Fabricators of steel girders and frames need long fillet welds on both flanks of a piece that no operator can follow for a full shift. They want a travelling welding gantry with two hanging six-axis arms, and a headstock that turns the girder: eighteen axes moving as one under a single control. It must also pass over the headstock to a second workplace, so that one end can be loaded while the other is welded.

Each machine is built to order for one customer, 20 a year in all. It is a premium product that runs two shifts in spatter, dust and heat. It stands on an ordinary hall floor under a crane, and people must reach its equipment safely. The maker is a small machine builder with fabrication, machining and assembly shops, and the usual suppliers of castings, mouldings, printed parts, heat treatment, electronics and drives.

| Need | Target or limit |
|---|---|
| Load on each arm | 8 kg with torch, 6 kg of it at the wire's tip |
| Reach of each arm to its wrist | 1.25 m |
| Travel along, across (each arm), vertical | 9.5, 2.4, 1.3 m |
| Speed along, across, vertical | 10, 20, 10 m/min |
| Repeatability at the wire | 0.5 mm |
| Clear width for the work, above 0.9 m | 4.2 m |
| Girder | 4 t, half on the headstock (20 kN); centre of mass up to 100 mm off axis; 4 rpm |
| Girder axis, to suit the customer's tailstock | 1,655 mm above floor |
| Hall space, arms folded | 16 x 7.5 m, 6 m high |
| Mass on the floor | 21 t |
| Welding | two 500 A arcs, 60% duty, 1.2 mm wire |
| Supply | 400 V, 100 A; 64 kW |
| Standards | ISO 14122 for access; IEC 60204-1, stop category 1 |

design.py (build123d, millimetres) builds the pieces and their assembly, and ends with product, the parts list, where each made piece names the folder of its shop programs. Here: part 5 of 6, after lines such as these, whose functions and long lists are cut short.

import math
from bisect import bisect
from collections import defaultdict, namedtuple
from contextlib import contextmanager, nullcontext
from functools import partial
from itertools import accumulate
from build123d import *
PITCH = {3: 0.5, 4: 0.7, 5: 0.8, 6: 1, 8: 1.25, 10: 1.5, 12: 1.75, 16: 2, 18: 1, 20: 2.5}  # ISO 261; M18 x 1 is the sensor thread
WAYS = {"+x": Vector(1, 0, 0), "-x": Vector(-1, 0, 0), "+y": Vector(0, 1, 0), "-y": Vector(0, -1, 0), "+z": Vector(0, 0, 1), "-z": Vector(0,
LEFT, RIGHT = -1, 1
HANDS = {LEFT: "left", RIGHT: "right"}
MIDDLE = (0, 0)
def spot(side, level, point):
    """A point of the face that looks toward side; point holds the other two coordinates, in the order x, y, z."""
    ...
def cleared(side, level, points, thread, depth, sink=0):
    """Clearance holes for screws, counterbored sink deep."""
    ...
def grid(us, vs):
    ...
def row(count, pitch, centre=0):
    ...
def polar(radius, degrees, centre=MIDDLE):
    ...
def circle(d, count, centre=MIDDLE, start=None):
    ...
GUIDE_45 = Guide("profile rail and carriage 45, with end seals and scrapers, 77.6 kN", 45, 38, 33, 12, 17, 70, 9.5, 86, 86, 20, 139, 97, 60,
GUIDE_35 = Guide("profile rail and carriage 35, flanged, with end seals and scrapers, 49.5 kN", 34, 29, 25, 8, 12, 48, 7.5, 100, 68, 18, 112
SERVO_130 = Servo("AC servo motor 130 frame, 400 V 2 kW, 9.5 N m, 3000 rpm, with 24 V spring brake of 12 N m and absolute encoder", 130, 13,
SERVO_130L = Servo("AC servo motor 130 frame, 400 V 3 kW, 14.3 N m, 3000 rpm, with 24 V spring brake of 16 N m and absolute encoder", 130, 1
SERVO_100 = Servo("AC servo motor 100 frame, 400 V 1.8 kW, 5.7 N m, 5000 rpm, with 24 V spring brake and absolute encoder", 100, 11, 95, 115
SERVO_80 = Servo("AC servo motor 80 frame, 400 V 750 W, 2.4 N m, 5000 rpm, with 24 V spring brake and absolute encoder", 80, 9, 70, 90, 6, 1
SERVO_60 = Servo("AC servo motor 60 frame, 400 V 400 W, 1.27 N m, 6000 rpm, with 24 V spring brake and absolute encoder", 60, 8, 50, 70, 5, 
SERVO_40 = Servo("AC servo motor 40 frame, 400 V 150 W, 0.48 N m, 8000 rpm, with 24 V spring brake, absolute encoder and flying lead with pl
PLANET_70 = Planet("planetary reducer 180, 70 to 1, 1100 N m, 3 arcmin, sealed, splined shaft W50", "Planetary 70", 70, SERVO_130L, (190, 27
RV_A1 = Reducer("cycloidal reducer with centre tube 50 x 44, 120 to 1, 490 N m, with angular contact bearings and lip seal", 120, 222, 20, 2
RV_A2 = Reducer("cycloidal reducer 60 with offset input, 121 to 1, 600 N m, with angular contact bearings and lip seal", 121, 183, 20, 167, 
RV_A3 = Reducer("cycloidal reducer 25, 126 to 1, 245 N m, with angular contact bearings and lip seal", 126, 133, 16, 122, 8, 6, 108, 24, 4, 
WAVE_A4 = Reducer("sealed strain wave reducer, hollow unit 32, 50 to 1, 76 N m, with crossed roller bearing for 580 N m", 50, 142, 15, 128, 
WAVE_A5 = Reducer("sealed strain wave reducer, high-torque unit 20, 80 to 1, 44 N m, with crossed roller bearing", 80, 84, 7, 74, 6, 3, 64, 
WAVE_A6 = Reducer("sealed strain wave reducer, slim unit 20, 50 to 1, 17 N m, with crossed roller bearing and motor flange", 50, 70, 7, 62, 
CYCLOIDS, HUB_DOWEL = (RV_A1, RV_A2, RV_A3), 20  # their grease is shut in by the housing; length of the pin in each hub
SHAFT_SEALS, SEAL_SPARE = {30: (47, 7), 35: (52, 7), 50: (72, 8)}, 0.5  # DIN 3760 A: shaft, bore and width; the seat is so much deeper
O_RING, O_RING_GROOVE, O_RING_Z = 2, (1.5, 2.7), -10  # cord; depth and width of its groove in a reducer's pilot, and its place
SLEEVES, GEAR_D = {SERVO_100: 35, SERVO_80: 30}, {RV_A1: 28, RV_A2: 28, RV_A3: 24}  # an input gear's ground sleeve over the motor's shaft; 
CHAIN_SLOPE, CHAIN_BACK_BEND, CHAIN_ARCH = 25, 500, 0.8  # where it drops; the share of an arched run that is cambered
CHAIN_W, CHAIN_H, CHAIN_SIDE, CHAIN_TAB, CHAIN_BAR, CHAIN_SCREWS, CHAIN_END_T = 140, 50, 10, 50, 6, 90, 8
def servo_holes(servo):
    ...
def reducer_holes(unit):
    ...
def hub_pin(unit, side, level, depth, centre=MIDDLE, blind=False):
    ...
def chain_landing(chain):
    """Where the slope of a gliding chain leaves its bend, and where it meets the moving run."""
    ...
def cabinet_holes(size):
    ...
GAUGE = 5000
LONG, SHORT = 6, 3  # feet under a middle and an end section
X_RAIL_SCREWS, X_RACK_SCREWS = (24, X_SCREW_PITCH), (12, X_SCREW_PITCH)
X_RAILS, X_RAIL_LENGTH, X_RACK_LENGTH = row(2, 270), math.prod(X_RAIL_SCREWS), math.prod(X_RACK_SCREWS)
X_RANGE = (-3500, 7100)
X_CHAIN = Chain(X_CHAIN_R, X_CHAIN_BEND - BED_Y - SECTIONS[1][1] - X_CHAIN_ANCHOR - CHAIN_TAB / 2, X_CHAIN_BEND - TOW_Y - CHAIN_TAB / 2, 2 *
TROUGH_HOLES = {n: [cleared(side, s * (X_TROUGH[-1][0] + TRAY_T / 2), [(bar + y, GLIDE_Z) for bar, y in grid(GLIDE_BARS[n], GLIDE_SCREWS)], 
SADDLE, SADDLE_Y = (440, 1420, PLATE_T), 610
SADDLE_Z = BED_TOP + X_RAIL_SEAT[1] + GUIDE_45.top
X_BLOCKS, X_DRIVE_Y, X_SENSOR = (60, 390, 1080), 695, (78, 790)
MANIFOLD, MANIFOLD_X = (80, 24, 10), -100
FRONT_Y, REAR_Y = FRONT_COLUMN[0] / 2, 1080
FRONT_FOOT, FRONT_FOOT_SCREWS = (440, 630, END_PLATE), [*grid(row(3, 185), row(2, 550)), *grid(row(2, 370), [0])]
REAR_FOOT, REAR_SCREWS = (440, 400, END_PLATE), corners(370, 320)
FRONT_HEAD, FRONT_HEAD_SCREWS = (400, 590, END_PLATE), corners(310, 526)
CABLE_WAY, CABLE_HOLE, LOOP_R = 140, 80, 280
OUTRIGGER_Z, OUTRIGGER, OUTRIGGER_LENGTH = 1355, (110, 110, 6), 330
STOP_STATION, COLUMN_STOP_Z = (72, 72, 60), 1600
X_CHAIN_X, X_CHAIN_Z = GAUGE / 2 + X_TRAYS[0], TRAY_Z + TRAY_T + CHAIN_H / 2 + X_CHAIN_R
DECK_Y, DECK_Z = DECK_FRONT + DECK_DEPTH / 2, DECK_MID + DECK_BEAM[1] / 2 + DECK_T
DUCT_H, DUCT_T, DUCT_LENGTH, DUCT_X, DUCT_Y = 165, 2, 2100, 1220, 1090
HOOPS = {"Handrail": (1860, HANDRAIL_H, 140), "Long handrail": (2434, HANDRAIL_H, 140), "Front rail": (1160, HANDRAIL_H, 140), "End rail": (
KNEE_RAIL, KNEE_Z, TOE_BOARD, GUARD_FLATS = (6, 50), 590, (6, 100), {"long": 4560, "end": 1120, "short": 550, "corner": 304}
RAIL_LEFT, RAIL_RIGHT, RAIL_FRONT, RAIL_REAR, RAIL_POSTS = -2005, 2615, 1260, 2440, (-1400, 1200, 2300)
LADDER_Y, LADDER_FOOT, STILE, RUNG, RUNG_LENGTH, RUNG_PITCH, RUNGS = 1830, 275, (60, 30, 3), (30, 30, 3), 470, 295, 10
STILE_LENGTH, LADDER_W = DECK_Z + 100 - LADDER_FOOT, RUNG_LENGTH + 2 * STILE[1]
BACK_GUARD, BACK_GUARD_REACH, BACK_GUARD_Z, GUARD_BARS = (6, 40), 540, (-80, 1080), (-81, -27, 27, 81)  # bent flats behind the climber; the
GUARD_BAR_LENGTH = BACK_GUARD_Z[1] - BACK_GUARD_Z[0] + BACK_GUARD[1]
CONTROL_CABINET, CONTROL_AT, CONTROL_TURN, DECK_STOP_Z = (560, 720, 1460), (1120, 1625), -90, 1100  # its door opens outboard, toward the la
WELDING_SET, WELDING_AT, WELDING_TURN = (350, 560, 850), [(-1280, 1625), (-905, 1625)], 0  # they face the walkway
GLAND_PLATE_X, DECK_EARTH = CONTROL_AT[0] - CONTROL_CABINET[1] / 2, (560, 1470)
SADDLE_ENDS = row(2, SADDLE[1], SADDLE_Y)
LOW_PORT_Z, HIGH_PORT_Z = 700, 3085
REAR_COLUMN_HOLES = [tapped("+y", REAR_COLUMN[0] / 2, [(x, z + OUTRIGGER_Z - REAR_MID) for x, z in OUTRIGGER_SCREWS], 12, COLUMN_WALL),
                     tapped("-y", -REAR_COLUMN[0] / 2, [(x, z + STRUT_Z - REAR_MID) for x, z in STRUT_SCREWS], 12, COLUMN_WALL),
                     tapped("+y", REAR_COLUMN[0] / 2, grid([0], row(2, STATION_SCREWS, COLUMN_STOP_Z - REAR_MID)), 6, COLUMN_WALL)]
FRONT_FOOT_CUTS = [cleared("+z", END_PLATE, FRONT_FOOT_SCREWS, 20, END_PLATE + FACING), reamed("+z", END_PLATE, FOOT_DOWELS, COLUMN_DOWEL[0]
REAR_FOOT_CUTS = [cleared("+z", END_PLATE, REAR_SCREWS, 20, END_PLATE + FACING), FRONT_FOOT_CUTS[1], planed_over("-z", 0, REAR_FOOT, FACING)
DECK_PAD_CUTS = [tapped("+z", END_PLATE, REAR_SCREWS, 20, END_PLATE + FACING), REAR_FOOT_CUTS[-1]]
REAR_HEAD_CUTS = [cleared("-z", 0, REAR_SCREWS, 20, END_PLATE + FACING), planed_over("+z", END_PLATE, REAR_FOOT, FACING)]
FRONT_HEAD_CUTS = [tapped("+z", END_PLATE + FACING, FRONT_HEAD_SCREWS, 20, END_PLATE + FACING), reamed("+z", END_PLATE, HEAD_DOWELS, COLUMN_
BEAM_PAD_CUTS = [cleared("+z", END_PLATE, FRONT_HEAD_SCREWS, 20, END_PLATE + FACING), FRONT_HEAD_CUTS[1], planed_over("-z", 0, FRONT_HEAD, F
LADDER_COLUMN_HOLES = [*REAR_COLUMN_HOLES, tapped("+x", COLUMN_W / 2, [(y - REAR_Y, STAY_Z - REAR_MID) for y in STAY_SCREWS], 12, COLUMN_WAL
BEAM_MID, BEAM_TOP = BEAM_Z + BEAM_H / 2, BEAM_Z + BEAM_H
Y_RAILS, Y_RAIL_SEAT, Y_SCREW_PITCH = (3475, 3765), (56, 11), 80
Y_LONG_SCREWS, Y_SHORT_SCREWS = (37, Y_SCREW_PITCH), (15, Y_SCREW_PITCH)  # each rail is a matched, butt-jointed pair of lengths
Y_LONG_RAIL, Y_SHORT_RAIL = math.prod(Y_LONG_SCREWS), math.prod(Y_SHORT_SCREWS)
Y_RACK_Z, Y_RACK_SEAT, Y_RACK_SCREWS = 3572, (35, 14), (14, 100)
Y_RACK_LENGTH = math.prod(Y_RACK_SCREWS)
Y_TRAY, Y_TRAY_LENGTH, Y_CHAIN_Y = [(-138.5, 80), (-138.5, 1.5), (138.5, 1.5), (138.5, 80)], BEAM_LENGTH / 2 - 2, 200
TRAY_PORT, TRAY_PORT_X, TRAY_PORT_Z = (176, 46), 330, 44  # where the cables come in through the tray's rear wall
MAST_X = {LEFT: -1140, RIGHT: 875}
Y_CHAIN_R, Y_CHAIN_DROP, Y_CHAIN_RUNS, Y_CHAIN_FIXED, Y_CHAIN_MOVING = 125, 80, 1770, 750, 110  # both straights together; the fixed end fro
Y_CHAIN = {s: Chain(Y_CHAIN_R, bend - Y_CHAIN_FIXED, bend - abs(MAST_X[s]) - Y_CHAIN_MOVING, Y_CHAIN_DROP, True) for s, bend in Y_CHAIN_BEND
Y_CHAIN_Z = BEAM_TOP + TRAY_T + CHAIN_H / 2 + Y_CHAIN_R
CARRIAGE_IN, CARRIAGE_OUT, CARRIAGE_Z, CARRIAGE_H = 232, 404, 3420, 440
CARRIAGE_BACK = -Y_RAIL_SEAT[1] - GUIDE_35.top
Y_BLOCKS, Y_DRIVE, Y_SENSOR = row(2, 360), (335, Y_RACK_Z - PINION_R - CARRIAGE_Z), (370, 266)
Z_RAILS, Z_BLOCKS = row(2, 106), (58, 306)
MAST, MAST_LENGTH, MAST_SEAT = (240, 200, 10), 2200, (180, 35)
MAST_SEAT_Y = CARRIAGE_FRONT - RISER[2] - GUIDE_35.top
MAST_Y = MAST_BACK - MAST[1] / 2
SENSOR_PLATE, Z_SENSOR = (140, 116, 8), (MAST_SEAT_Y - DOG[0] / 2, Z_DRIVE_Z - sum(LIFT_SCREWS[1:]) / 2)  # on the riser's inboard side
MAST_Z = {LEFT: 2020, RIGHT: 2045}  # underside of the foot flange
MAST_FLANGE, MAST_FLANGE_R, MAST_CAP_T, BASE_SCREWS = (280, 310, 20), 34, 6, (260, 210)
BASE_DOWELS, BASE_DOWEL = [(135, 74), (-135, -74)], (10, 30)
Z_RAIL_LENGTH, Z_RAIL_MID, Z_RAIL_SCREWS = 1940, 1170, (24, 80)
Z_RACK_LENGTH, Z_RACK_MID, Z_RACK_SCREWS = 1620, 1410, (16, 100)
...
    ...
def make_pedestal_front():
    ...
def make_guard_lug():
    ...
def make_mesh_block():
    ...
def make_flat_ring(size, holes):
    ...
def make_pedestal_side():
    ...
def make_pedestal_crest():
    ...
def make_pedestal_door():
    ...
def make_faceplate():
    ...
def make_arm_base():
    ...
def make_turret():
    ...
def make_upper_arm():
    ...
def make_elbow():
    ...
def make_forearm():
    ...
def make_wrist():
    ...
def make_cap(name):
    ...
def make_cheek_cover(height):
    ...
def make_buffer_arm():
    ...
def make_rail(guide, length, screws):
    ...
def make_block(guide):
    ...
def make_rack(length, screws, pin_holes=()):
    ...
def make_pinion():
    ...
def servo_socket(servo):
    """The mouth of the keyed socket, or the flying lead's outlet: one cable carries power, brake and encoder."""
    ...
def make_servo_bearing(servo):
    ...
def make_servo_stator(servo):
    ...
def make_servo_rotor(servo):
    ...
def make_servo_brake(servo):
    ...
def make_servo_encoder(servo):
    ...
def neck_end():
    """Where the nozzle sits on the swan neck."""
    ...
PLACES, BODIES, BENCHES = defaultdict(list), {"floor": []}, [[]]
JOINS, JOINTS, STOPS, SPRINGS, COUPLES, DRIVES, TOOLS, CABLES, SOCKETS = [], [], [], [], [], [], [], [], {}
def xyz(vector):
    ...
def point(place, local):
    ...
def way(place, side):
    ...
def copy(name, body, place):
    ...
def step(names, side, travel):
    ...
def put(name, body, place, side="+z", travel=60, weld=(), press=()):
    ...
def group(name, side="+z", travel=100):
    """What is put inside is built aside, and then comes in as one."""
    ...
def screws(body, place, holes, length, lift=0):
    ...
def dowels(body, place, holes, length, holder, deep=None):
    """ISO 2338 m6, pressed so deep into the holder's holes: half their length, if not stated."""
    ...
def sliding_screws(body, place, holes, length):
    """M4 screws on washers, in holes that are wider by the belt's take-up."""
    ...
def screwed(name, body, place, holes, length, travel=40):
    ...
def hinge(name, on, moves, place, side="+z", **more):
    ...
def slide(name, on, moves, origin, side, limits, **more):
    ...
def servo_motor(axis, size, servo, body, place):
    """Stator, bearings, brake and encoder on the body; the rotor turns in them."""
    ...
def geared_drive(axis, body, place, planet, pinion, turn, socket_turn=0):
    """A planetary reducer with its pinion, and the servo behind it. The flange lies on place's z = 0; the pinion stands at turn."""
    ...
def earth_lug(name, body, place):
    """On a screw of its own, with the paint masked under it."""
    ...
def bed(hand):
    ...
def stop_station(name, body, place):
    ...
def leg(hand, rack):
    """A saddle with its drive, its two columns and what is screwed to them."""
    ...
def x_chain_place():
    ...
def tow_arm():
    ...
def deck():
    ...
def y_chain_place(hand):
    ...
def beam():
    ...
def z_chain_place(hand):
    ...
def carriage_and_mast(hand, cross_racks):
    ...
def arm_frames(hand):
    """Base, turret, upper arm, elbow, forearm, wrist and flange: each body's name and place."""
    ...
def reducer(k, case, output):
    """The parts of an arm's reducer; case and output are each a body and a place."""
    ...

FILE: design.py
def arm(hand):
    name = HANDS[hand]
    links, frames = arm_frames(hand)
    base, turret, upper, elbow, forearm, wrist, flange = frames
    axes = [None, "+z", "+y", "+y", "+x", "+y", "+x"]
    for k in range(1, 7):
        hinge(f"A{k} {name}", links[k - 1], links[k], frames[k], axes[k], range=[limit - ARM_POSE[hand][k - 1] for limit in ARM_RANGE[k - 1]])

    def driven(k, stator, rotor, follower, place, ratio, between):
        sense = round(way(place, "+z").dot(way(frames[k], axes[k])))
        COUPLES.append({"follows": follower, "drive": f"A{k} {name}", "ratio": sense * ratio, "between": between, "unit": True})
        DRIVES.append({"joint": f"A{k} {name}", "by": [stator, rotor], **dict(zip(("rated", "peak", "speed"), ARM_DRIVES[k - 1])), "brake": True})

    def direct_motor(k, size, servo, link, place, ratio, slow_part, length):
        axis = f"A{k} {name}"
        with group(f"{axis} motor", way(place, "-z"), 130):
            stator, rotor = servo_motor(axis, size, servo, links[link], place)
            gear_on_shaft = put("A6 wave generator" if k == 6 else f"A{k} input gear", f"{axis} rotor", place, way(place, "+z"), 40, press=[rotor])  # keyed, and held by its own centre screw
        screws(links[link], place, servo_holes(servo), length)
        driven(k, stator, rotor, f"{axis} motor", place, ratio, [gear_on_shaft, slow_part])

    def seal(shaft, link, housing, seat, grease_behind):
        floor = frames[link] * at(seat.spot, seat.side) * Pos(0, 0, -seat.depth)
        put(f"Shaft seal {shaft}", links[link], floor * at((0, 0, SHAFT_SEALS[shaft][1]), "-z") if grease_behind else floor, way(floor, "+z"), 60, press=[housing])

    def cycloid(k, servo, link, housing, place, output, length):
        """A reducer with the seals and plugs that shut its grease in, and the pin in its hub."""
        unit, plugs = CYCLOIDS[k - 1], MOTOR_SEATS[k][-1]
        seal(SLEEVES[servo], link, housing, MOTOR_SEATS[k][1], True)
        step([copy("Grease plug", links[link], frames[link] * at(p, plugs.side)) for p in plugs.spots], way(frames[link], plugs.side), 15)
        with group(f"A{k} {name} reducer", way(place, "+z"), 60):
            parts = step(reducer(k, (links[link], place), output), "+z", 0)
            put(f"A{k} O-ring", links[link], place * Pos(0, 0, O_RING_Z), way(place, "-z"), 40)
            dowels(*output, hub_pin(unit, "+z", unit.out, 0), HUB_DOWEL, parts[1])
        screws(links[link], place, reducer_holes(unit)[0], length)
        return parts[:2]

    def lay_belt(k, link, place):
        BENCHES[-1].append({"put": [copy(f"A{k} belt", links[link], place)], "in_place": "threaded"})
        return BODIES[links[link]][-1]

    def belt_drive(k, link, unit, place, parts, motor, pulleys, belt):
        axis = f"A{k} {name}"
        hinge(f"{axis} input", links[link], f"{axis} input", place)
        driven(k, *motor, f"{axis} input", place, -unit.ratio, [parts[-1], parts[1]])
        COUPLES.append({"follows": f"{axis} motor", "drive": f"{axis} input", "between": pulleys, "belt": belt})

    with group(f"{name} arm", "-z"):
        with group(f"{name} turret"):
            swivel = put("Turret", links[1], turret)
            seal(RV_A1.bore, 1, swivel, A1_TUBE_SEAL, False)
            case, _ = cycloid(1, SERVO_100, 1, swivel, turret * at((0, 0, A1_SEAT), "-z"), (links[0], base * at((0, 0, A1_SEAT), "-z")), 35)
            direct_motor(1, "100", SERVO_100, 1, turret * at((*A1_MOTOR, A1_MOTOR_Z), "-z", "-x"), -RV_A1.ratio, case, 25)
        dowels(links[0], base, BASE_PINS, BASE_DOWEL[1], put("Arm base", links[0], base, way(base, "-z"), 80))
        screws(links[0], base, BASE_CUTS[0], 30)
        panel = base * at((PANEL_X, 0, PANEL_Z), "-x", "-y")
        board = panel * at((0, SOCKET_V, -STANDOFF), "-z")
        with group(f"{name} socket panel", way(panel, "+z")):
            put("Socket panel", links[0], panel)
            screwed("Arm socket", links[0], panel * Pos(0, SOCKET_V, PANEL[2]), SOCKET_HOLES[0], 8)
            screwed("Motor socket", links[0], panel * Pos(0, MOTOR_SOCKET_V, PANEL[2]), MOTOR_SOCKET_HOLES[0], 10)
            step([copy("Standoff", links[0], board * Pos(*p, -STANDOFF)) for p in BOARD_SCREWS], way(panel, "-z"), 10)
            screwed("Brake board", links[0], board, BOARD_HOLES[0], 6)
        screws(links[0], panel, PANEL_HOLES[0], 10)

        for k, unit, housing, seat, centre, turn, size, servo, motor_at, cap, cap_y, lengths in (
                (2, RV_A2, 1, A2_SEAT, SHOULDER, A2_INPUT_TURN, "100", SERVO_100, spot("+y", A2_MOTOR_Y, A2_MOTOR), "shoulder", A2_CAP, (35, 25)),
                (3, RV_A3, 3, A3_SEAT, MIDDLE, 0, "80", SERVO_80, spot("+y", A3_MOTOR_Y, MIDDLE), "elbow", A3_CAP, (25, 20))):
            hub = (0, (k - 2) * UPPER_ARM)
            with group(f"{name} elbow", way(elbow, "+y"), 60) if k == 3 else nullcontext():
                shell = put("Elbow", links[3], elbow) if k == 3 else swivel
                case, output = cycloid(k, servo, housing, shell, frames[housing] * at(spot("-y", seat, centre), "-y") * Rot(0, 0, turn), (links[2], upper * at(spot("-y", seat, hub), "-y")), lengths[0])
                direct_motor(k, size, servo, housing, frames[housing] * at(motor_at, "-y", "+z"), *((unit.ratio, output) if k == 2 else (-unit.ratio, case)), lengths[1])
            if k == 2:
                link = put("Upper arm", links[2], upper, way(upper, "-y"))
                for port in HARNESS_CUTS:
                    put("Arm grommet", links[2], upper * at(port.spot, "-y"), way(upper, "-y"), 20, press=[link])
            screwed(f"{cap.capitalize()} ring", links[2], upper * at(spot("-y", seat - unit.out - HUB_WALL, hub), "-y"), RING_HOLES[unit][0], 35, 100)
            screwed(f"{cap.capitalize()} cap", links[2], upper * at(spot("-y", cap_y, hub), "-y"), CAP_HOLES[cap][0], 10)

        place, motor_place = elbow * at((A4_SEAT, 0, ELBOW_RISE), "+x"), elbow * at((A4_MOTOR_X, 0, A4_MOTOR_Z), "+x", "-z")
        belt_place = elbow * at((A4_BELT_X, 0, A4_MOTOR_Z), "+x", "-z")
        adapter = forearm * at((A4_FACE - FOREARM, 0, 0), "+x")
        with group(f"A4 {name} reducer", way(place, "+z")):
            parts = step([*reducer(4, (links[3], place), (links[4], adapter * Pos(0, 0, -WAVE_A4.out))), copy("A4 wave generator", f"A4 {name} input", place)], "+z", 0)
            large = put("A4 input pulley", f"A4 {name} input", place * Pos(0, 0, A4_BELT_X - A4_SEAT), way(place, "-z"), 20, press=[parts[-1]])  # keyed, and held by its own set screws
        screws(links[3], place, reducer_holes(WAVE_A4)[0], 25)
        belt = lay_belt(4, 3, belt_place)  # slack, over the end of the flangeless pulley; the motor's pulley is then tilted into its loop
        with group(f"A4 {name} motor", way(motor_place, "-z"), 40):
            motor = servo_motor(f"A4 {name}", "60", SERVO_60, links[3], motor_place)
            small = put("A4 motor pulley", f"A4 {name} rotor", belt_place, way(belt_place, "+z"), 20, press=[motor[1]])  # keyed, and held by its own set screws
        sliding_screws(links[3], motor_place, servo_holes(SERVO_60), 16)
        belt_drive(4, 3, WAVE_A4, place, parts, motor, [small, large], belt)
        screwed("Pulley cap", links[3], elbow * at((A4_SEAT, 0, A4_MOTOR_Z), "+x"), CAP_HOLES["pulley"][0], 10)
        screwed("Belt cap", links[3], elbow * at(spot("+y", ELBOW_WINDOW_Y, ELBOW_WINDOW), "+y"), CAP_HOLES["belt"][0], 10)
        with group(f"{name} forearm adapter", way(adapter, "+z")):
            holder = put("Forearm adapter", links[4], adapter)
            JOINS.append([put("Cable sleeve", links[4], adapter, way(adapter, "+z"), 100), holder, "glue"])  # retaining compound, against its shoulder
        screws(links[4], adapter, ADAPTER_HOLES[0], 16)

        with group(f"{name} forearm", way(forearm, "+x"), 60):
            put("Forearm", links[4], forearm)
            with group(f"{name} wrist", way(forearm, "+x"), 140):
                put("Wrist", links[5], wrist)
                screwed("Wrist cap", links[5], wrist * at((WRIST_TAIL, 0, 0), "-x"), CAP_HOLES["wrist"][0], 10)
            place = forearm * at((0, A5_SEAT, 0), "-y")
            parts = step([*reducer(5, (links[4], place), (links[5], wrist * at((0, A5_SEAT, 0), "-y"))), copy("A5 wave generator", f"A5 {name} input", place)], way(place, "-z"), 40)
            screws(links[4], place, cleared("-z", 0, circle(WAVE_A5.pcd, WAVE_A5.count), WAVE_A5.screw, WAVE_A5.flange), 14)
            screws(links[5], wrist, cleared("-y", A5_FACE - A5_WALL, WRIST_SCREWS, WAVE_A5.hub_screw, A5_WALL), 16)
            idle = at((0, BEARING[2] - WRIST_HALF, 0), "-y")
            with group(f"{name} trunnion", way(forearm, "-y"), 40):
                trunnion = put("Wrist trunnion", links[4], forearm * idle)
                _, inner = step([copy("Wrist bearing outer ring", links[5], wrist * idle), copy("Wrist bearing inner ring", links[4], forearm * idle)], way(forearm, "+y"), 20)
                JOINS.append([inner, trunnion, "press"])
            screws(links[4], forearm * idle, TRUNNION_HOLES[0], 12)
            put("Trunnion grommet", links[4], forearm * idle * Pos(0, 0, TRUNNION[-1][1]), way(forearm, "-y"), 30, press=[trunnion])
            motor_place, belt_place = forearm * at(spot("+y", DRIVE_CHEEK, A5_MOTOR), "+y", "-z"), forearm * at(spot("+y", A5_BELT_Y, A5_MOTOR), "+y")
            with group(f"A5 {name} motor", way(forearm, "+y"), 110):
                put("Motor plate", links[4], motor_place)
                motor = servo_motor(f"A5 {name}", "40", SERVO_40, links[4], motor_place)
                screws(links[4], motor_place, servo_holes(SERVO_40), 10)
            sliding_screws(links[4], motor_place, MOTOR_PLATE_HOLES[0], 12)
            small = put("A5 motor pulley", f"A5 {name} rotor", motor_place * Pos(0, 0, A5_BELT_Y - DRIVE_CHEEK), way(forearm, "+y"), 20, press=[motor[1]])  # keyed, and held by its own set screws
            large = put("A5 input pulley", f"A5 {name} input", place * Pos(0, 0, A5_SEAT - A5_BELT_Y), way(forearm, "+y"), 20, press=[parts[-1]])  # keyed, and held by its own set screws
            belt_drive(5, 4, WAVE_A5, place, parts, motor, [small, large], lay_belt(5, 4, belt_place))
            place, tool = wrist * at((A6_SEAT, 0, 0), "+x"), flange * at((A6_SEAT + WAVE_A6.out, 0, 0), "+x")
            with group(f"A6 {name} drive", way(place, "+z"), 140):
                _, output, *_ = step(reducer(6, (links[5], place), (links[6], tool * Pos(0, 0, -WAVE_A6.out))), "+z", 0)
                direct_motor(6, "40", SERVO_40, 5, wrist * at((A6_SEAT - WAVE_A6.depth, 0, 0), "+x", "+z"), -WAVE_A6.ratio, output, 12)
            screws(links[5], place, reducer_holes(WAVE_A6)[0], 12)
            dowels(links[6], tool, TOOL_PIN, TOOL_DOWEL, screwed("Tool flange", links[6], tool, TOOL_FLANGE_HOLES[0], 12))
            screwed("Belt cover", links[4], forearm * at((0, DRIVE_CHEEK, 0), "+y"), COVER_HOLES[BELT_COVER_H][0], 10)
            screwed("Plug block", links[4], forearm * at((PLUG_BLOCK_X, IDLE_CHEEK, 0), "-y"), PLUG_BLOCK_HOLES[0], 10)
            screwed("Lead cover", links[4], forearm * at((0, IDLE_CHEEK, 0), "-y"), COVER_HOLES[LEAD_COVER_H][0], 10)
        dowels(links[4], forearm, ROOT_PIN, HUB_DOWEL, holder, HUB_DOWEL)
        for holes in FOREARM_CUTS[:2]:
            screws(links[4], forearm, holes, 16)
        bracket = upper * at((0, A3_CAP, UPPER_ARM), "-y")
        with group(f"{name} wire buffer", way(bracket, "+z"), 40):
            put("Wire buffer", links[2], bracket * Pos(0, 0, BUFFER_ARM_T))
            screwed("Buffer arm", links[2], bracket, BUFFER_ARM_HOLES[1], 20)
        screws(links[2], bracket, BUFFER_ARM_HOLES[0], 20)
    screws(links[0], Pos(MAST_X[hand], MAST_Y, MAST_Z[hand]), MAST_FLANGE_CUTS[0], 45)
    mount, torch = flange * at((FLANGE_X, 0, 0), "+x"), torch_place(hand)
    dowels(links[6], mount, TORCH_PIN, TOOL_DOWEL, screwed("Collision mount", links[6], mount, MOUNT_HOLES[0], 16))
    _, nozzle = step([copy("Torch", links[6], torch), copy("Gas nozzle", links[6], torch * neck_end())], way(torch, "+z"), 40)
    screws(links[6], torch, TORCH_HOLES[0], 16)
    TOOLS.append({"on": nozzle, "at": xyz(point(torch * neck_end(), (0, 0, NOZZLE[1] + STICK_OUT))), "payload_kg": 6})


def torch_place(hand):
    return arm_frames(hand)[1][6] * at((FLANGE_X + MOUNT[1], 0, 0), "+x", "+z")


def pendant_place():
    return at((0, SUPPLY_Y - SUPPLY_CABINET[1] / 2, FLOOR_PLATE[2] + PENDANT_Z), "-y")


def headstock():
    floor = Pos(0, FLOOR_PLATE_Y, 0)
    plate = put("Floor plate", "floor", floor)
    JOINS.extend([anchor, plate, "glue"] for anchor in step([copy("Anchor", "floor", floor * Pos(p)) for p in FLOOR_PLATE_HOLES[0].spots], "+z", 40))  # each is bonded into the concrete, and its nut clamps the plate down
    base, wall = Pos(0, PEDESTAL_Y + PEDESTAL_D / 2, FLOOR_PLATE[2]), at((0, PEDESTAL_Y + FRONT_T, PEDESTAL_Z), "-y")
    jack = wall * Pos(0, HEAD_DRIVE[1] - PLANET_70.flange[0] / 2, -MESH_BLOCK[2] / 2)
    block = jack * Pos(0, -8 - MESH_BLOCK[1] / 2, 0)
    with group("pedestal"):
        sole = put("Pedestal base", "floor", base)
        front = put("Pedestal front", "floor", wall, weld=[sole])
        put("Mesh block", "floor", block, "+y", weld=[front])
        sides = [put("Pedestal side", "floor", at((x - PEDESTAL_T / 2, PEDESTAL_Y, PEDESTAL_Z), "+x"), "+y", weld=[sole, front]) for x in row(2, PEDESTAL_W - PEDESTAL_T)]
        for v in SHELVES:
            shelf = put("Pedestal shelf", "floor", Pos(0, PEDESTAL_Y + FRONT_T + SHELF_D / 2, PEDESTAL_Z + v), "+y", PEDESTAL_D, weld=[front, *sides])
        put("Pedestal crest", "floor", at((0, PEDESTAL_Y + CREST_D + PEDESTAL_T, PEDESTAL_TOP - CREST_H / 2), "-y"), "+z", CREST_H, weld=[shelf, *sides])
        put("Pedestal roof", "floor", Pos(0, PEDESTAL_Y + CREST_D + PEDESTAL_T, PEDESTAL_TOP) * Rot(-ROOF_SLOPE, 0, 0) * Pos(0, ROOF[1] / 2 + 3, -ROOF[2]), weld=sides)
    BENCHES[-1][-1] = {"put": screws("floor", base, PEDESTAL_BASE_HOLES[0], 45), "path": [[0, 0, 90], [0, PEDESTAL_D, 0]]}  # through the doorway
    put("Frame grommet", "floor", at((PEDESTAL_W / 2, PEDESTAL_Y + PEDESTAL_PORT[0], PEDESTAL_Z + PEDESTAL_PORT[1]), "+x"), "+x", 20, press=sides[1:])
    ring = at((0, PEDESTAL_Y + SLEW_RECESS, SPINDLE_Z), "-y")
    turned = ring * Rot(0, 0, FACEPLATE_TURN)
    hinge("P", "floor", "faceplate", ring, range=[-360 - FACEPLATE_TURN, 360 - FACEPLATE_TURN])
    with group("faceplate", "-y"):
        put("Faceplate", "faceplate", turned * Pos(0, 0, SLEW_H - SLEW_RECESS))
        screwed("Slip ring", "faceplate", turned * Pos(0, 0, SLEW_H - SLIP_RING[2]), SLIP_RING_HOLES[0], 20)
        wheel, _ = step([copy("Slewing ring gear", "faceplate", turned), copy("Slewing ring race", "floor", ring)], "+y", 40)
        screws("faceplate", turned, SLEW_GEAR_HOLES[0], 70)
    screws("floor", wall, PEDESTAL_FRONT_HOLES[0], 60)
    for x in BRUSHES:
        step([copy(part, "floor", wall * Pos(x, SPINDLE_V, 0)) for part in ("Brush holder", "Earth brush")], "+y", BRUSH_REACH + 10)
        screws("floor", wall * Pos(x, SPINDLE_V, 0), BRUSH_HOLES[0], 20)
    drive = wall * Pos(*HEAD_DRIVE, 0) * Rot(0, 0, 90)
    stator, rotor, pinion = geared_drive("P", "floor", drive, PLANET_70, "Slewing pinion", 180 / SLEW_PINION_TEETH, 90)
    COUPLES.insert(-1, {"follows": "P pinion", "drive": "P", "ratio": -SLEW_TEETH / SLEW_PINION_TEETH, "between": [pinion, wheel]})
    DRIVES.append({"joint": "P", "by": [stator, rotor], "rated": 5800, "peak": 11000, "speed": 24, "brake": True})
    with group("mesh screw", "-z", 40):
        put("Screw M{}x{}".format(*MESH_SCREW), "floor", jack * at((0, -MESH_SCREW[1], 0), "-y"))
        put("Nut M12", "floor", block * at(MESH_BLOCK_HOLES[0].spots[0], "-y"))
    for hand, outward in zip(HANDS, ("-x", "+x")):
        with group(f"{HANDS[hand]} gear guard", outward, FACEPLATE[0]):
            half = put("Gear guard half", "floor", at((0, PEDESTAL_Y - GEAR_GUARD_H / 2, SPINDLE_Z), "+z", outward))
            for v in GUARD_LUGS:
                put("Guard lug", "floor", wall * Pos(hand * GUARD_LUG_X, SPINDLE_V + v, FRONT_T), outward, weld=[half])
        stop_station(f"{HANDS[hand]} pedestal", "floor", at((hand * PEDESTAL_W / 2, PEDESTAL_Y + PEDESTAL_STOP[0], PEDESTAL_Z + PEDESTAL_STOP[1]), outward))
    screws("floor", wall, GUARD_SCREWS, 45)
    for v in DOORS:
        screwed("Pedestal door", "floor", at((0, PEDESTAL_Y + PEDESTAL_D, PEDESTAL_Z + v), "+y"), DOOR_HOLES[0], 12)
    screwed("Supply cabinet", "floor", Pos(0, SUPPLY_Y, FLOOR_PLATE[2]), cabinet_holes(SUPPLY_CABINET), 20)
    cradle = screwed("Pendant cradle", "floor", pendant_place(), CRADLE_HOLES[0], 12)
    JOINS.append([put("Teach pendant", "floor", pendant_place(), "+z", 100), cradle, "rests"])
    earth_lug("floor plate", "floor", at((*FLOOR_EARTH, FLOOR_PLATE[2]), "+z", "+y"))
    put("Floor feed box", "floor", Pos(*FEED_AT, 0))


def on(body, place, *points):
    return [(body, point(place, p)) for p in points]


def plug(axis, straight=80):
    """The last stretch into a motor's or sensor's socket, or into a lug."""
    body, mouth, inward = SOCKETS[axis]
    return [(body, mouth - inward * straight), (body, mouth)]


def cable(d, points, hanging=(), jacket=0):
    """A cable that is laid along the points with tight corners, and then hangs in wide loops; a lead bends with the jacket that it runs in."""
    through, cuts, points = [], [0, *([5 * max(d, jacket)] * len(points) + [LOOP_R] * len(hanging))[1:-1], 0], [*points, *hanging]
    for k, ((first, a), (second, b)) in enumerate(zip(points, points[1:])):
        heading, start, end = (b - a).normalized(), cuts[k], cuts[k + 1]
        if start + end < (b - a).length - d:
            through += [[first, xyz(a + heading * start), xyz(heading)], [second, xyz(b - heading * end), xyz(heading)]]
        else:
            through.append([second if start else first, xyz(a + (b - a) * (start / (start + end))), xyz(heading)])
    CABLES.append({"d": d, "finish": "black rubber", "through": through})


def in_chain(chain, place, fixed_body, moving_body, across, layer=0):
    """across and layer: the cable's lane, from the chain's middle sideways and toward the outside of its bend."""
    radius, fixed, moving, drop, arched = chain
    glides = bool(drop) and not arched
    turn = (180 + CHAIN_SLOPE * glides) / 5
    bend = [polar((radius + layer) / math.cos(math.radians(turn / 2)), (k + 0.5) * turn - 90) for k in range(5)]
    camber = [CHAIN_ARCH * k / 3 for k in range(4)]  # the cable runs along the arch's tangents at these shares of the run
    arch = [*(((a + b) / 2, a * b / CHAIN_ARCH) for a, b in zip(camber, camber[1:])), ((1 + CHAIN_ARCH) / 2, 1)] * arched
    falls = [*((-u * moving, radius + layer - v * drop) for u, v in arch), *[chain_landing(chain)[1]] * glides]
    runs = (fixed_body, [(-fixed - CHAIN_TAB - 55, -radius - layer), *bend]), (moving_body, [*falls, (-moving - CHAIN_TAB - 130, radius + layer - drop)])
    return [(body, point(place, (x, across, z))) for body, run in runs for x, z in run]


def through_column(hand, aside):
    """From the control cabinet through the duct and into a front column, at the height of its upper rear port."""
    x, z, crossing = hand * GAUGE / 2 + aside[0], HIGH_PORT_Z + aside[1], hand * 110 + aside[0]
    return on("gantry", Pos(), (GLAND_PLATE_X, 1385 + aside[0], z), (crossing, 1385 + aside[0], z), (crossing, DUCT_Y + aside[0], z), (x, DUCT_Y + aside[0], z), (x, FRONT_Y + aside[1], z))


def to_gantry(across, port):
    """From the floor up through the trough and the travel chain into the towing column; port: the cable's place in the column's grommet."""
    x, y, z = X_CHAIN_X - across, FRONT_Y - 40 + port[0], LOW_PORT_Z + port[1]
    return (on("floor", Pos(), (1620 + across, 1250 + across, 16), (x, 1250 + across, 16), (x, 1480, 16)) + in_chain(X_CHAIN, x_chain_place(), "floor", "gantry", across)
            + on("gantry", Pos(), (x, -110, 380), (x, -80, z), (2150 - across, y, z), (GAUGE / 2 - across, y, z)))

def to_welding_set(hand, y, level):
    """Over the deck into the free side of a set; the far set is reached between both and the front rail, clear of the walkway."""
    (x, middle), z = WELDING_AT[hand == RIGHT], DECK_Z + level
    beside = middle - WELDING_SET[1] / 2 - 32
    round_both = [(-560, y, z), (-560, beside, z), (-1620, beside, z), (-1620, y, z)] if hand == LEFT else []
    return on("gantry", Pos(), *round_both, (x + hand * WELDING_SET[0] / 2, y, z))


def to_carriage(hand, start, across, layer):
    x, z = hand * TRAY_PORT_X + across, BEAM_TOP + TRAY_PORT_Z - layer
    under_rail = [(x, RAIL_FRONT - 110, start.Z)] * (start.Y > RAIL_FRONT)
    into_tray = on("gantry", Pos(), start, (x, start.Y, start.Z), *under_rail, (x, 620, z), (x, Y_CHAIN_Y + hand * across, z))
    return into_tray + in_chain(Y_CHAIN[hand], y_chain_place(hand), "gantry", f"{HANDS[hand]} carriage", across, layer)


def to_mast(hand, start, across, layer):
    carriage, mast = f"{HANDS[hand]} carriage", f"{HANDS[hand]} mast"
    x = MAST_X[hand] + hand * Z_CHAIN_U - across
    behind_post = on(carriage, Pos(), (x, Y_CHAIN_Y + hand * across, Y_CHAIN_Z + Y_CHAIN_R - Y_CHAIN_DROP + layer), *((x, y, CARRIAGE_Z + POST_WINDOW[2] + layer / 2 - 16) for y in (20, Z_CHAIN_Y + Z_CHAIN_R + layer)))
    return to_carriage(hand, start, across, layer)[:-1] + behind_post + in_chain(Z_CHAIN[hand], z_chain_place(hand), carriage, mast, across, layer)[1:]


def wire_arm(hand):
    name = HANDS[hand]
    links, frames = arm_frames(hand)
    base, turret, upper, elbow, forearm, wrist, _ = (partial(on, link, frame) for link, frame in zip(links, frames))
    back, board, low, high = PANEL_X + SOCKET_BACK, PANEL_X + STANDOFF + 2, PANEL_Z + MOTOR_SOCKET_V, PANEL_Z + SOCKET_V
    block_y, (lower, higher) = IDLE_CHEEK - PLUG_BLOCK[2] / 2, HARNESS_PORTS
    to_block = lambda z: forearm((-202, -20, z), (-160, block_y, z), (PLUG_BLOCK_X - PLUG_BLOCK[0] / 2, block_y, z))
    for k, (d, (y, z), (a, b), (p, q)) in enumerate(zip(ARM_LEADS, grid(row(3, -16), row(2, 14, low)), circle(23, 6, start=60), 2 * circle(16, 4)), 1):
        way_out = base((back, y, z), (a, b, z)) + turret((a, b, 335 + abs(b)))
        to_elbow = (turret((p, -185 + q, 335 + q)) + upper((-130 + p, -255, lower - 60 + q), (p, -272 + p, lower + q), (p, -154 + q, lower + q), (p, -150 + q, higher + q), (p, -268, higher + q))
                    + elbow((-150 + p, -200, q), (-150 + p, 122, q + 90 * (k > 3))))
        side, port = 5 * (-1) ** k, ELBOW_WINDOW[0] + CAP_PORT_X
        to_wrist = elbow((port, 150, ELBOW_WINDOW[1] - 6 + side), (port - 2, 0, ELBOW_RISE + side)) + forearm((ROOT_X + 90, 0, side))
        rest = {1: turret((a, 170, 345), (A1_MOTOR[0], 170, 373)), 2: turret((a - 12, A2_MOTOR_Y - servo_socket(SERVO_100).Z, A2_MOTOR[1])), 3: to_elbow, 4: to_elbow}.get(k, to_elbow + to_wrist)
        route = way_out + rest + (plug(f"A{k} {name}", 50)[k < 4:] if k < 5 else to_block((k - 5) * PLUG_PITCH))
        cable(d, route)
        channel = row(6, -BRAKE_PITCH)[k - 1]
        cable(2, base((board, channel, high - BRAKE_ROW), (board + 22, channel, high - BRAKE_ROW), (board + 45, y, z)) + route[1:], jacket=d)
        cable(2, base((back, channel / 3, high), (back + 12, channel / 3, high), (back + 22, y, z)) + route[1:], jacket=d)
    cable(3, base((back, 0, low + 14), (board + 30, 0, low + 14), (board + 30, 0, high + BRAKE_ROW), (board, 0, high + BRAKE_ROW)))
    cable(FLYING_LEAD, plug(f"A5 {name}", 80)[::-1] + forearm((-250, -32, -PLUG_PITCH)) + to_block(-PLUG_PITCH))
    spiral = [(x, block_y - 5, z) for x, z in (polar(27, a) for a in range(90, -91, -60))]  # a slack turn round the trunnion takes up the swing of A5
    cable(FLYING_LEAD, forearm((PLUG_BLOCK_X + PLUG_BLOCK[0] / 2, block_y, PLUG_PITCH), (-56, block_y - 2, PLUG_PITCH), *spiral, (-48, block_y - 5, -14), (-30, block_y - 1, 14), (0, block_y - 6, 6)) + plug(f"A6 {name}", 6))
    feeder = Pos(MAST_X[hand], MAST_Y - MAST[1] / 2 - FEEDER_PLATE[2] - FEEDER_OUTLET, MAST_Z[hand])
    cable(8, on(links[0], feeder, (0, 50, FEEDER_V + FEEDER[1] / 2 + FEEDER_HEAD[1]), (0, 50, SPOOL_V - 75)))
    inlet, outlet = (Vector(x, A3_CAP - BUFFER_ARM_T - WIRE_BUFFER_T / 2, UPPER_ARM + z) for x, z in BUFFER_PORTS)
    cable(24, on(links[0], feeder, (0, 0, FEEDER_V - FEEDER[1] / 2 - 36), (0, 0, -90)),
          base((345, 70, 420)) + upper((190, 0, 470), (90, -260, 500), (-270, -250, 550), inlet - Vector(80, 0, 12), inlet))
    torch = partial(on, links[6], torch_place(hand))
    hose = upper(outlet, outlet + Vector(200, 0, 0)) + forearm(*HOSE_SLACK[hand]) + torch(Vector(TORCH_INLET) + Vector(0, 110, 0))
    cable(22, [], hose + torch(TORCH_INLET))
    cable(4, [], hose + torch((0, 80, -52), (0, MOUNT[0] / 2, -52)))


def wire_leg(hand):
    name, x, port_z = HANDS[hand], hand * GAUGE / 2, LOW_PORT_Z + 250
    near = lambda *points: on("gantry", Pos(x, 0, 0), *((hand * u, y, z) for u, y, z in points))
    for d, aside, end in ((14, (0, 12), near((210, 540, port_z)) + plug(f"X {name}", 120)),
                          (5, (0, 24), near((200, 560, port_z), (200, X_SENSOR[1], 400)) + plug(f"X {name} sensor", 50)),
                          (6, (16, 8), near((170, 520, OUTRIGGER_Z)) + plug(f"{name} scanner -y")),
                          (6, (-16, 8), near((170, 800, OUTRIGGER_Z)) + plug(f"{name} scanner +y")),
                          (6, (-7, 30), near((-170, 800, COLUMN_STOP_Z - 100)) + plug(f"{name} column stop", 134))):
        cable(d, through_column(hand, aside) + on("gantry", Pos(x + aside[0], 0, port_z + aside[1]), (0, FRONT_Y + aside[1], 0), (0, 530, 0)) + end)
    y, z = SADDLE_ENDS[0] - MANIFOLD[2] / 2, SADDLE_Z - 12
    for port, rail in zip(row(2, 28, MANIFOLD_X), X_RAILS):
        cable(4, on("gantry", Pos(x, 0, 0), (port, y, SADDLE_Z + 3), (port, y, z), (rail, y + 40, z), (rail, X_BLOCKS[0] - GUIDE_45.length / 2, z)))


def wire_carriage(hand):
    """The chains hold two layers: power outside, hoses and signals inside. Nothing in them is thicker than 16, which bends at eight diameters."""
    name, outside, inside = HANDS[hand], 8, -10
    carriage = lambda *points: on(f"{name} carriage", Pos(MAST_X[hand], 0, 0), *((hand * u, y, z) for u, y, z in points))
    mast = lambda *points: on(f"{name} mast", Pos(MAST_X[hand], 0, MAST_Z[hand]), *((hand * u, y, z) for u, y, z in points))
    glands = (Vector(GLAND_PLATE_X, CONTROL_AT[1] + hand * 100, DECK_Z + v) for v in row(9, 25, 350))
    window_z, pump = CARRIAGE_Z + POST_WINDOW[2], LUBE_U - LUBE_PUMP[0] / 2
    pump_y, pump_z = CARRIAGE_BACK - LUBE_AXIS[1], CARRIAGE_Z + LUBE_V + LUBE_PUMP[1] / 2
    for d, lane, layer, end in ((12, -52, outside, carriage((-70, 0, 4020), (300, 0, 4020), (420, -20, 4050)) + plug(f"Z {name}", 100)),
                                (12, -38, outside, carriage((-70, 20, 4005), (220, 0, 4005), (220, -320, 4005)) + plug(f"Y {name}", 120)),
                                (5, 56, inside, carriage((-70, 40, 3985), (250, 0, 3985), (250, -285, 3985)) + plug(f"Y {name} sensor", 165)),
                                (5, 50, inside, carriage((-290, 200, 3990), (-290, 0, window_z), (-290, Z_SENSOR[0], window_z)) + plug(f"Z {name} sensor", 70)),
                                (5, 44, inside, carriage((-70, 50, 3960), (265, 20, 3960), (265, pump_y, pump_z + 7), (pump, pump_y, pump_z + 7))),
                                (5, 38, inside, carriage((-188, 200, 3990), (-188, 0, window_z), (-188, -114, window_z)) + plug(f"{name} spacing sensor", 30))):
        cable(d, to_carriage(hand, next(glands), hand * lane, layer) + end)
    # Grease lines to one block of each rail; their branches to the other blocks and the pinions are left off
    for y, u, z in zip((pump_y + 9, pump_y + 3), (262, 256), Y_RAILS):
        cable(4, carriage((pump, y, pump_z), (u, y, pump_z), (u, -50, 3900), (u, -50, z), (Y_BLOCKS[1] + GUIDE_35.length / 2, -50, z)))
    nipple, z = Z_RAILS[1] + GUIDE_35.body / 2 - 1, CARRIAGE_Z + Z_BLOCKS[1] + GUIDE_35.length / 2 - 8
    for s in HANDS:
        y, block = pump_y - 6 - 3 * s, MAST_SEAT_Y + 22
        cable(4, carriage((pump, y, pump_z), (240, y, pump_z), (190, y, 3967), (s * 124 - 20, y, 3967), (s * 124, y, 3820), (s * 124, block, 3800), (s * 124, block, z), (s * nipple, block, z)))
    hanging, panel_y = Z_CHAIN_Y - Z_CHAIN_R, MAST_Y - PANEL_X + PANEL[2]
    for d, lane, layer, u, v, out in ((16, -22, outside, -14, MOTOR_SOCKET_V, MOTOR_PLUG[2]), (16, -4, outside, 14, MOTOR_SOCKET_V, MOTOR_PLUG[2]), (10, -14, inside, 0, SOCKET_V, SOCKET[2])):
        loop = (Z_CHAIN_U - lane, hanging - layer, 1100), (u - 400, -330, 560), (u - 330, -260, 300), (u - 190, -70, 60), (u, panel_y + 210, -PANEL_Z - v), (u, panel_y + out, -PANEL_Z - v)
        cable(d, to_mast(hand, next(glands), hand * lane, layer), mast(*loop))
    # Two arc leads, the feeder's cable, and the hoses for gas and coolant
    for k, (d, lane, layer) in enumerate(((16, 14, outside), (16, 32, outside), (12, 49, outside), (10, 4, inside), (10, 17, inside), (10, 30, inside))):
        outlet, v, y = Vector(WELDING_AT[hand == RIGHT][0], WELDING_AT[0][1] - WELDING_SET[1] / 2, DECK_Z + 380 - hand * 65 - 20 * k), FEEDER_V + FEEDER[1] / 2 + 48 - 19 * (k % 3), MAST_Y - 170 - layer
        loop = (Z_CHAIN_U - lane, hanging - layer, 1100), (-270 - lane, -470 - layer, v + 130), (-200, y, v), (-FEEDER_HEAD[0] / 2, y, v)
        cable(d, on("gantry", Pos(), outlet) + to_mast(hand, outlet - Vector(0, 200, 0), hand * lane, layer), mast(*loop))


def wire_up():
    floor, gantry = partial(on, "floor", Pos()), partial(on, "gantry", Pos())
    front, low = SUPPLY_Y - SUPPLY_CABINET[1] / 2, FLOOR_PLATE[2] + 18
    port_y, port_z = PEDESTAL_Y + PEDESTAL_PORT[0], PEDESTAL_Z + PEDESTAL_PORT[1]
    under_bed = lambda aside: floor((FEED_AT[0] + FEED_BOX[0] / 2, FEED_AT[1] + aside, 20), (-1400, 2860 + aside, 20), (-1050, 2820 + aside, low))
    cable(32, under_bed(0) + floor((-300, 2740, low), (-300, front - 200, 150), (-300, front, 150)))
    cable(28, floor((300, front, 150), (300, front - 200, 150), (300, 2930, low), (1620, 2050, low)) + to_gantry(0, MIDDLE) + through_column(RIGHT, (0, -14))[::-1])
    cable(16, floor((450, front, 150), (450, front - 200, 150), (720, port_y + 300, port_z + 20), (720, port_y, port_z + 20), (0, port_y, port_z + 20)) + plug("P", 200))
    cable(9, floor((FLOOR_EARTH[0], front, 80), (FLOOR_EARTH[0], front - 50, 80)) + plug("floor plate earth", 50))
    cable(9, floor((-380, front, 80), (-380, front - 100, low), (-380, 2775, low), (-1050, 2845, low), (-2250, 2860, low)) + plug("left bed earth"))
    cable(9, floor((380, front, 80), (380, front - 100, low), (380, 2905, low), (1680, 2045, low), (2200, 2030, low)) + plug("right bed earth"))
    cable(9, gantry((GLAND_PLATE_X, DECK_EARTH[1], DECK_Z + 40), (GLAND_PLATE_X - 50, DECK_EARTH[1], DECK_Z + 40)) + plug("deck earth", 50))
    lead = plug("deck stop", 40)
    cable(6, gantry(lead[0][1] - Vector(0, STOP_STATION[2] / 2, 0)) + lead)
    side, out = PENDANT[0] / 2, CRADLE_WALL + PENDANT[2] / 2
    cable(8, on("floor", pendant_place(), (side, 120, out), (side + 70, 120, out), (side + 70, -900, 50), (side + 70, -900, 0)))
    for s, x in zip(HANDS, BRUSHES):
        flank = s * (PEDESTAL_W / 2 + 5)
        lead = plug(f"{HANDS[s]} pedestal stop", 60)
        cable(6, floor((s * 520, front, 80), (s * 520, front - 100, low), (flank, PEDESTAL_Y + PEDESTAL_D + 40, low), (flank, PEDESTAL_Y + PEDESTAL_D - 20, lead[0][1].Z)) + lead)
        # Each welding set's mains, control cable, welding return and gas
        for d, y, level in ((20, 1730 + 20 * s, 30), (8, 1660 + 15 * s, 110)):
            cable(d, gantry((GLAND_PLATE_X, y, DECK_Z + level)) + to_welding_set(s, y, level))
        y = port_y - 12 * s
        from_brush = floor((x, PEDESTAL_Y + FRONT_T + BRUSH_TAIL, SPINDLE_Z), (x, 2080, SPINDLE_Z), (300 + 12 * s, 2080, 400), (300 + 12 * s, y, port_z - 8), (760, y, port_z - 8), (1000, y, low), (1620 + 26 * s, 1990 - 12 * s, low))
        from_regulator = under_bed(6 * s - 32) + floor((300, 2640 + 6 * s, low), (1620 + 44 * s, 1930 + 6 * s, low + 18))
        for d, start, across, port, aside, y, level in ((20, from_brush, 26, (26 * s, 0), (-25 * s, -8), 1590, 60), (10, from_regulator, 43, (8 * s, 25), (-17 * s, 22), 1510, 90)):
            out_of_duct = gantry((aside[0] - 110, DUCT_Y + aside[0], HIGH_PORT_Z + aside[1]), (aside[0] - 110, y + 15 * s, DECK_Z + level))
            cable(d, start + to_gantry(s * across, port) + through_column(RIGHT, aside)[:2:-1] + out_of_duct + to_welding_set(s, y + 15 * s, level))
    for hand in HANDS:
        wire_leg(hand)
        wire_carriage(hand)
        wire_arm(hand)


def lay_out():
    slide("X", "floor", "gantry", (GAUGE / 2, SADDLE_Y, SADDLE_Z), "+y", X_RANGE)
    headstock()
    for hand in HANDS:
        leg(hand, bed(hand))
    tow_arm()
    deck()
    cross_racks = beam()
    for hand in HANDS:
        carriage_and_mast(hand, cross_racks)
        arm(hand)
    wire_up()


def stance(out, height, angles):
    """Both masts so far from the middle and so high, and both arms at these angles, mirrored."""
    move = {}
    for hand, name in HANDS.items():
        move |= {f"Y {name}": hand * out - MAST_X[hand], f"Z {name}": height - MAST_Z[hand]}
        move |= {f"A{k} {name}": (hand if k in (1, 4, 6) else 1) * angle - drawn for k, angle, drawn in zip(range(1, 7), angles, ARM_POSE[hand])}
    return move


def copies(name, piece):
    solid = piece.solid()
    return [place * solid for place in PLACES[name]]


def made(folder, material, finish):
    return {"folder": folder, "material": material, "finish": finish}


def bought(name, material, finish, grams, holes=(), male=()):
    threads = [{"male": False, "d": h.d, "pitch": PITCH[h.d], "from": xyz(p), "to": xyz(p - WAYS[h.side] * h.depth)} for h in holes if h.d == h.thread for p in h.spots]
    threads += [{"male": True, "d": d, "pitch": PITCH[d], "from": [0, 0, 0], "to": [0, 0, z]} for d, z in male]
    return {"bought": name, "material": material, "finish": finish, "grams": round(grams), **({"threads": threads} if threads else {})}


if __name__ == "__main__":
    lay_out()
    assembly = Compound(children=[
        *copies("Floor pad", make_floor_pad()),  # Floor pad
        *copies("Bed foot", make_bed_foot()),  # Bed foot
        *copies("Splice lug", make_splice_lug()),  # Splice lug
        *copies("Apron bracket", make_apron_bracket()),  # Apron bracket
        *copies("Bed tube long", make_bed_tube(LONG)),  # Bed tube long
        *copies("Bed tube short", make_bed_tube(SHORT)),  # Bed tube short
        *copies("Rail seat long", make_rail_seat("long")),  # Rail seat long
        *copies("Rail seat short", make_rail_seat("short")),  # Rail seat short
        *copies("Rack seat long", make_rack_seat("long")),  # Rack seat long
        *copies("Rack seat short", make_rack_seat("short")),  # Rack seat short
        *copies("Bed cap", make_bed_cap()),  # Bed cap
        *copies("End stop", make_end_stop()),  # End stop
        *copies("Tray sleeper", make_tray_sleeper()),  # Tray sleeper
        *copies("Trip dog", make_trip_dog()),  # Trip dog
        *copies("Travel dog", make_travel_dog()),  # Travel dog
        *copies("Bed apron long", make_bed_apron(LONG)),  # Bed apron long
        *copies("Bed apron short", make_bed_apron(SHORT)),  # Bed apron short
        *copies("Drip strip long", make_drip_strip(LONG)),  # Drip strip long
        *copies("Drip strip short", make_drip_strip(SHORT)),  # Drip strip short
        *copies("Cable tray long", make_cable_tray(LONG)),  # Cable tray long
        *copies("Cable tray short", make_cable_tray(SHORT)),  # Cable tray short
        *copies("Anchor tray", make_anchor_tray()),  # Anchor tray
        *copies("Glide trough", make_chain_trough(SHORT, TROUGH_HOLES[SHORT])),  # Glide trough
        *copies("Chain trough long", make_chain_trough(LONG)),  # Chain trough long
        *copies("Chain trough short", make_chain_trough(SHORT)),  # Chain trough short
        *copies("Glide bar", make_glide_bar()),  # Glide bar
        *copies("Saddle", make_saddle()),  # Saddle
        *copies("Drive hood half", make_drive_hood_half()),  # Drive hood half
        *copies("Front column", make_front_column()),  # Front column
        *copies("Towing column", make_towing_column()),  # Towing column
        *copies("Rear column", make_rear_column(REAR_COLUMN_HOLES)),  # Rear column
        *copies("Ladder column", make_rear_column(LADDER_COLUMN_HOLES)),  # Ladder column
        *copies("Front foot plate", make_faced_flange(FRONT_FOOT, FRONT_FOOT_CUTS)),  # Front foot plate
        *copies("Front head plate", make_faced_flange(FRONT_HEAD, FRONT_HEAD_CUTS)),  # Front head plate
        *copies("Rear foot plate", make_faced_flange(REAR_FOOT, REAR_FOOT_CUTS)),  # Rear foot plate
        *copies("Rear head plate", make_faced_flange(REAR_FOOT, REAR_HEAD_CUTS)),  # Rear head plate
        *copies("Strut tube", make_strut_tube()),  # Strut tube
        *copies("Strut flange", make_strut_flange()),  # Strut flange
        *copies("Outrigger tube", make_outrigger_tube()),  # Outrigger tube
        *copies("Outrigger flange", make_outrigger_flange()),  # Outrigger flange
        *copies("Buffer flange", make_buffer_flange()),  # Buffer flange
        *copies("Tow arm", make_tow_arm()),  # Tow arm
        *copies("Tow flange", make_tow_flange()),  # Tow flange
        *copies("Tow bracket", make_tow_bracket()),  # Tow bracket
        *copies("Deck beam", make_deck_beam()),  # Deck beam
        *copies("Deck joist", make_deck_joist()),  # Deck joist
        *copies("Side tie", make_side_tie()),  # Side tie
        *copies("Deck pad", make_faced_flange(REAR_FOOT, DECK_PAD_CUTS, way=0)),  # Deck pad
        *copies("Deck plate", make_deck_plate()),  # Deck plate
        *copies("Handrail", make_handrail(*HOOPS["Handrail"])),  # Handrail
        *copies("Long handrail", make_handrail(*HOOPS["Long handrail"])),  # Long handrail
        *copies("End rail", make_handrail(*HOOPS["End rail"])),  # End rail
        *copies("Corner rail", make_handrail(*HOOPS["Corner rail"])),  # Corner rail
        *copies("Front rail", make_handrail(*HOOPS["Front rail"])),  # Front rail
        *copies("Rail post", make_rail_post()),  # Rail post
        *copies("Rail foot", make_rail_foot()),  # Rail foot
        *copies("Knee rail long", make_sawn_length(KNEE_RAIL, GUARD_FLATS["long"], "x")),  # Knee rail long
        *copies("Knee rail end", make_sawn_length(KNEE_RAIL, GUARD_FLATS["end"], "x")),  # Knee rail end
        *copies("Knee rail short", make_sawn_length(KNEE_RAIL, GUARD_FLATS["short"], "x")),  # Knee rail short
        *copies("Knee rail corner", make_sawn_length(KNEE_RAIL, GUARD_FLATS["corner"], "x")),  # Knee rail corner
        *copies("Toe board long", make_sawn_length(TOE_BOARD, GUARD_FLATS["long"], "x")),  # Toe board long
        *copies("Toe board end", make_sawn_length(TOE_BOARD, GUARD_FLATS["end"], "x")),  # Toe board end
        *copies("Toe board short", make_sawn_length(TOE_BOARD, GUARD_FLATS["short"], "x")),  # Toe board short
        *copies("Toe board corner", make_sawn_length(TOE_BOARD, GUARD_FLATS["corner"], "x")),  # Toe board corner
        *copies("Deck end plate", make_deck_end_plate()),  # Deck end plate
        *copies("Ladder stile", make_sawn_length(STILE, STILE_LENGTH, "z")),  # Ladder stile
        *copies("Ladder rung", make_sawn_length(RUNG, RUNG_LENGTH, "y")),  # Ladder rung
        *copies("Ladder bracket", make_ladder_bracket()),  # Ladder bracket
        *copies("Ladder stay", make_ladder_stay()),  # Ladder stay
        *copies("Ladder hoop", make_ladder_hoop()),  # Ladder hoop
        *copies("Back guard", make_back_guard()),  # Back guard
        *copies("Guard bar", make_sawn_length(BACK_GUARD, GUARD_BAR_LENGTH, "z")),  # Guard bar
        *copies("Cable duct", make_cable_duct()),  # Cable duct
        *copies("Duct lid", make_duct_lid()),  # Duct lid
        *copies("Beam front web", make_beam_front_web()),  # Beam front web
        *copies("Beam rear web", make_beam_rear_web()),  # Beam rear web
        *copies("Beam top flange", make_beam_top_flange()),  # Beam top flange
        *copies("Beam bottom flange", make_beam_bottom_flange()),  # Beam bottom flange
        *copies("Beam diaphragm", make_beam_diaphragm()),  # Beam diaphragm
        *copies("Beam end plate", make_beam_end_plate()),  # Beam end plate
        *copies("Beam pad", make_faced_flange(FRONT_HEAD, BEAM_PAD_CUTS, way=0)),  # Beam pad
        *copies("Cross rail seat", make_cross_rail_seat()),  # Cross rail seat
        *copies("Cross rack seat", make_cross_rack_seat()),  # Cross rack seat
        *copies("Drip ledge", make_drip_ledge()),  # Drip ledge
        *copies("Stop block", make_stop_block()),  # Stop block
        *copies("Cross tray left", make_cross_tray(LEFT)),  # Cross tray left
        *copies("Cross tray right", make_cross_tray(RIGHT)),  # Cross tray right
        *copies("Carriage plate left", make_carriage_plate(LEFT)),  # Carriage plate left
        *copies("Carriage plate right", make_carriage_plate(RIGHT)),  # Carriage plate right
        *copies("Lift riser", make_lift_riser()),  # Lift riser
        *copies("Lift drive plate left", make_lift_drive_plate(LEFT)),  # Lift drive plate left
        *copies("Lift drive plate right", make_lift_drive_plate(RIGHT)),  # Lift drive plate right
        *copies("Chain post left", make_chain_post(LEFT)),  # Chain post left
        *copies("Chain post right", make_chain_post(RIGHT)),  # Chain post right
        *copies("Lubricator plate", make_lubricator_plate()),  # Lubricator plate
        *copies("Mast left", make_mast(LEFT)),  # Mast left
        *copies("Mast right", make_mast(RIGHT)),  # Mast right
        *copies("Mast seat left", make_mast_seat(LEFT)),  # Mast seat left
        *copies("Mast seat right", make_mast_seat(RIGHT)),  # Mast seat right
        *copies("Mast flange", make_faced_flange(MAST_FLANGE, MAST_FLANGE_CUTS, radius=MAST_FLANGE_R)),  # Mast flange
        *copies("Mast cap", make_mast_cap()),  # Mast cap
        *copies("Sensor plate", make_sensor_plate()),  # Sensor plate
        *copies("Spacing plate", make_spacing_plate()),  # Spacing plate
        *copies("Chain arm", make_chain_arm()),  # Chain arm
        *copies("Chain plate", make_chain_plate()),  # Chain plate
        *copies("Feeder plate", make_feeder_plate()),  # Feeder plate
        *copies("Floor plate", make_floor_plate()),  # Floor plate
        *copies("Pedestal base", make_pedestal_base()),  # Pedestal base
        *copies("Pedestal front", make_pedestal_front()),  # Pedestal front

        *copies("Pedestal side", make_pedestal_side()),  # Pedestal side
        *copies("Pedestal shelf", make_pedestal_shelf()),  # Pedestal shelf
        *copies("Pedestal crest", make_pedestal_crest()),  # Pedestal crest
        *copies("Pedestal roof", make_pedestal_roof()),  # Pedestal roof
        *copies("Gear guard half", make_gear_guard_half()),  # Gear guard half
        *copies("Guard lug", make_guard_lug()),  # Guard lug
        *copies("Mesh block", make_mesh_block()),  # Mesh block
        *copies("Pedestal door", make_pedestal_door()),  # Pedestal door
        *copies("Faceplate", make_faceplate()),  # Faceplate
        *copies("Slip ring", make_flat_ring(SLIP_RING, SLIP_RING_HOLES)),  # Slip ring
        *copies("Arm base", make_arm_base()),  # Arm base
        *copies("Turret", make_turret()),  # Turret
        *copies("Upper arm", make_upper_arm()),  # Upper arm
        *copies("Elbow", make_elbow()),  # Elbow
        *copies("Forearm", make_forearm()),  # Forearm
        *copies("Wrist", make_wrist()),  # Wrist
        *copies("Shoulder cap", make_cap("shoulder")),  # Shoulder cap
        *copies("Elbow cap", make_cap("elbow")),  # Elbow cap
        *copies("Belt cap", make_cap("belt")),  # Belt cap
        *copies("Pulley cap", make_cap("pulley")),  # Pulley cap
        *copies("Wrist cap", make_cap("wrist")),  # Wrist cap
        *copies("Belt cover", make_cheek_cover(BELT_COVER_H)),  # Belt cover
        *copies("Lead cover", make_cheek_cover(LEAD_COVER_H)),  # Lead cover
        *copies("Forearm adapter", make_forearm_adapter()),  # Forearm adapter
        *copies("Wrist trunnion", make_wrist_trunnion()),  # Wrist trunnion
        *copies("Tool flange", make_tool_flange()),  # Tool flange
        *copies("Cable sleeve", make_cable_sleeve()),  # Cable sleeve
        *copies("Shoulder ring", make_flat_ring(PRESSURE_RINGS[RV_A2], RING_HOLES[RV_A2])),  # Shoulder ring
        *copies("Elbow ring", make_flat_ring(PRESSURE_RINGS[RV_A3], RING_HOLES[RV_A3])),  # Elbow ring
        *copies("Motor plate", make_motor_plate()),  # Motor plate
        *copies("Socket panel", make_socket_panel()),  # Socket panel
        *copies("Buffer arm", make_buffer_arm()),  # Buffer arm
        *copies("Brake board", make_brake_board()),  # Brake board
        *copies("Travel rail", make_rail(GUIDE_45, X_RAIL_LENGTH, X_RAIL_SCREWS)),  # Travel rail
        *copies("Travel rack", make_rack(X_RACK_LENGTH, X_RACK_SCREWS)),  # Travel rack
        *copies("Cross rail", make_rail(GUIDE_35, Y_LONG_RAIL, Y_LONG_SCREWS)),  # Cross rail
        *copies("Cross rail short", make_rail(GUIDE_35, Y_SHORT_RAIL, Y_SHORT_SCREWS)),  # Cross rail short
        *copies("Cross rack", make_rack(Y_RACK_LENGTH, Y_RACK_SCREWS)),  # Cross rack
        *copies("Lift rail", make_rail(GUIDE_35, Z_RAIL_LENGTH, Z_RAIL_SCREWS)),  # Lift rail
        *copies("Lift rack", make_rack(Z_RACK_LENGTH, Z_RACK_SCREWS, LIFT_RACK_HOLES)),  # Lift rack
        *copies("Guide block 45", make_block(GUIDE_45)),  # Guide block 45
        *copies("Guide block 35", make_block(GUIDE_35)),  # Guide block 35
        *copies("Pinion", make_pinion()),  # Pinion
        *copies("Servo 130 stator", make_servo_stator(SERVO_130)),  # Servo 130 stator
        *copies("Servo 130 rotor", make_servo_rotor(SERVO_130)),  # Servo 130 rotor
        *copies("Servo 130 brake", make_servo_brake(SERVO_130)),  # Servo 130 brake
        *copies("Servo 130 encoder", make_servo_encoder(SERVO_130)),  # Servo 130 encoder
        *copies("Servo 130 bearing", make_servo_bearing(SERVO_130)),  # Servo 130 bearing
        *copies("Servo 130L stator", make_servo_stator(SERVO_130L)),  # Servo 130L stator
        *copies("Servo 130L rotor", make_servo_rotor(SERVO_130L)),  # Servo 130L rotor
        *copies("Servo 130L brake", make_servo_brake(SERVO_130L)),  # Servo 130L brake
        *copies("Servo 130L encoder", make_servo_encoder(SERVO_130L)),  # Servo 130L encoder
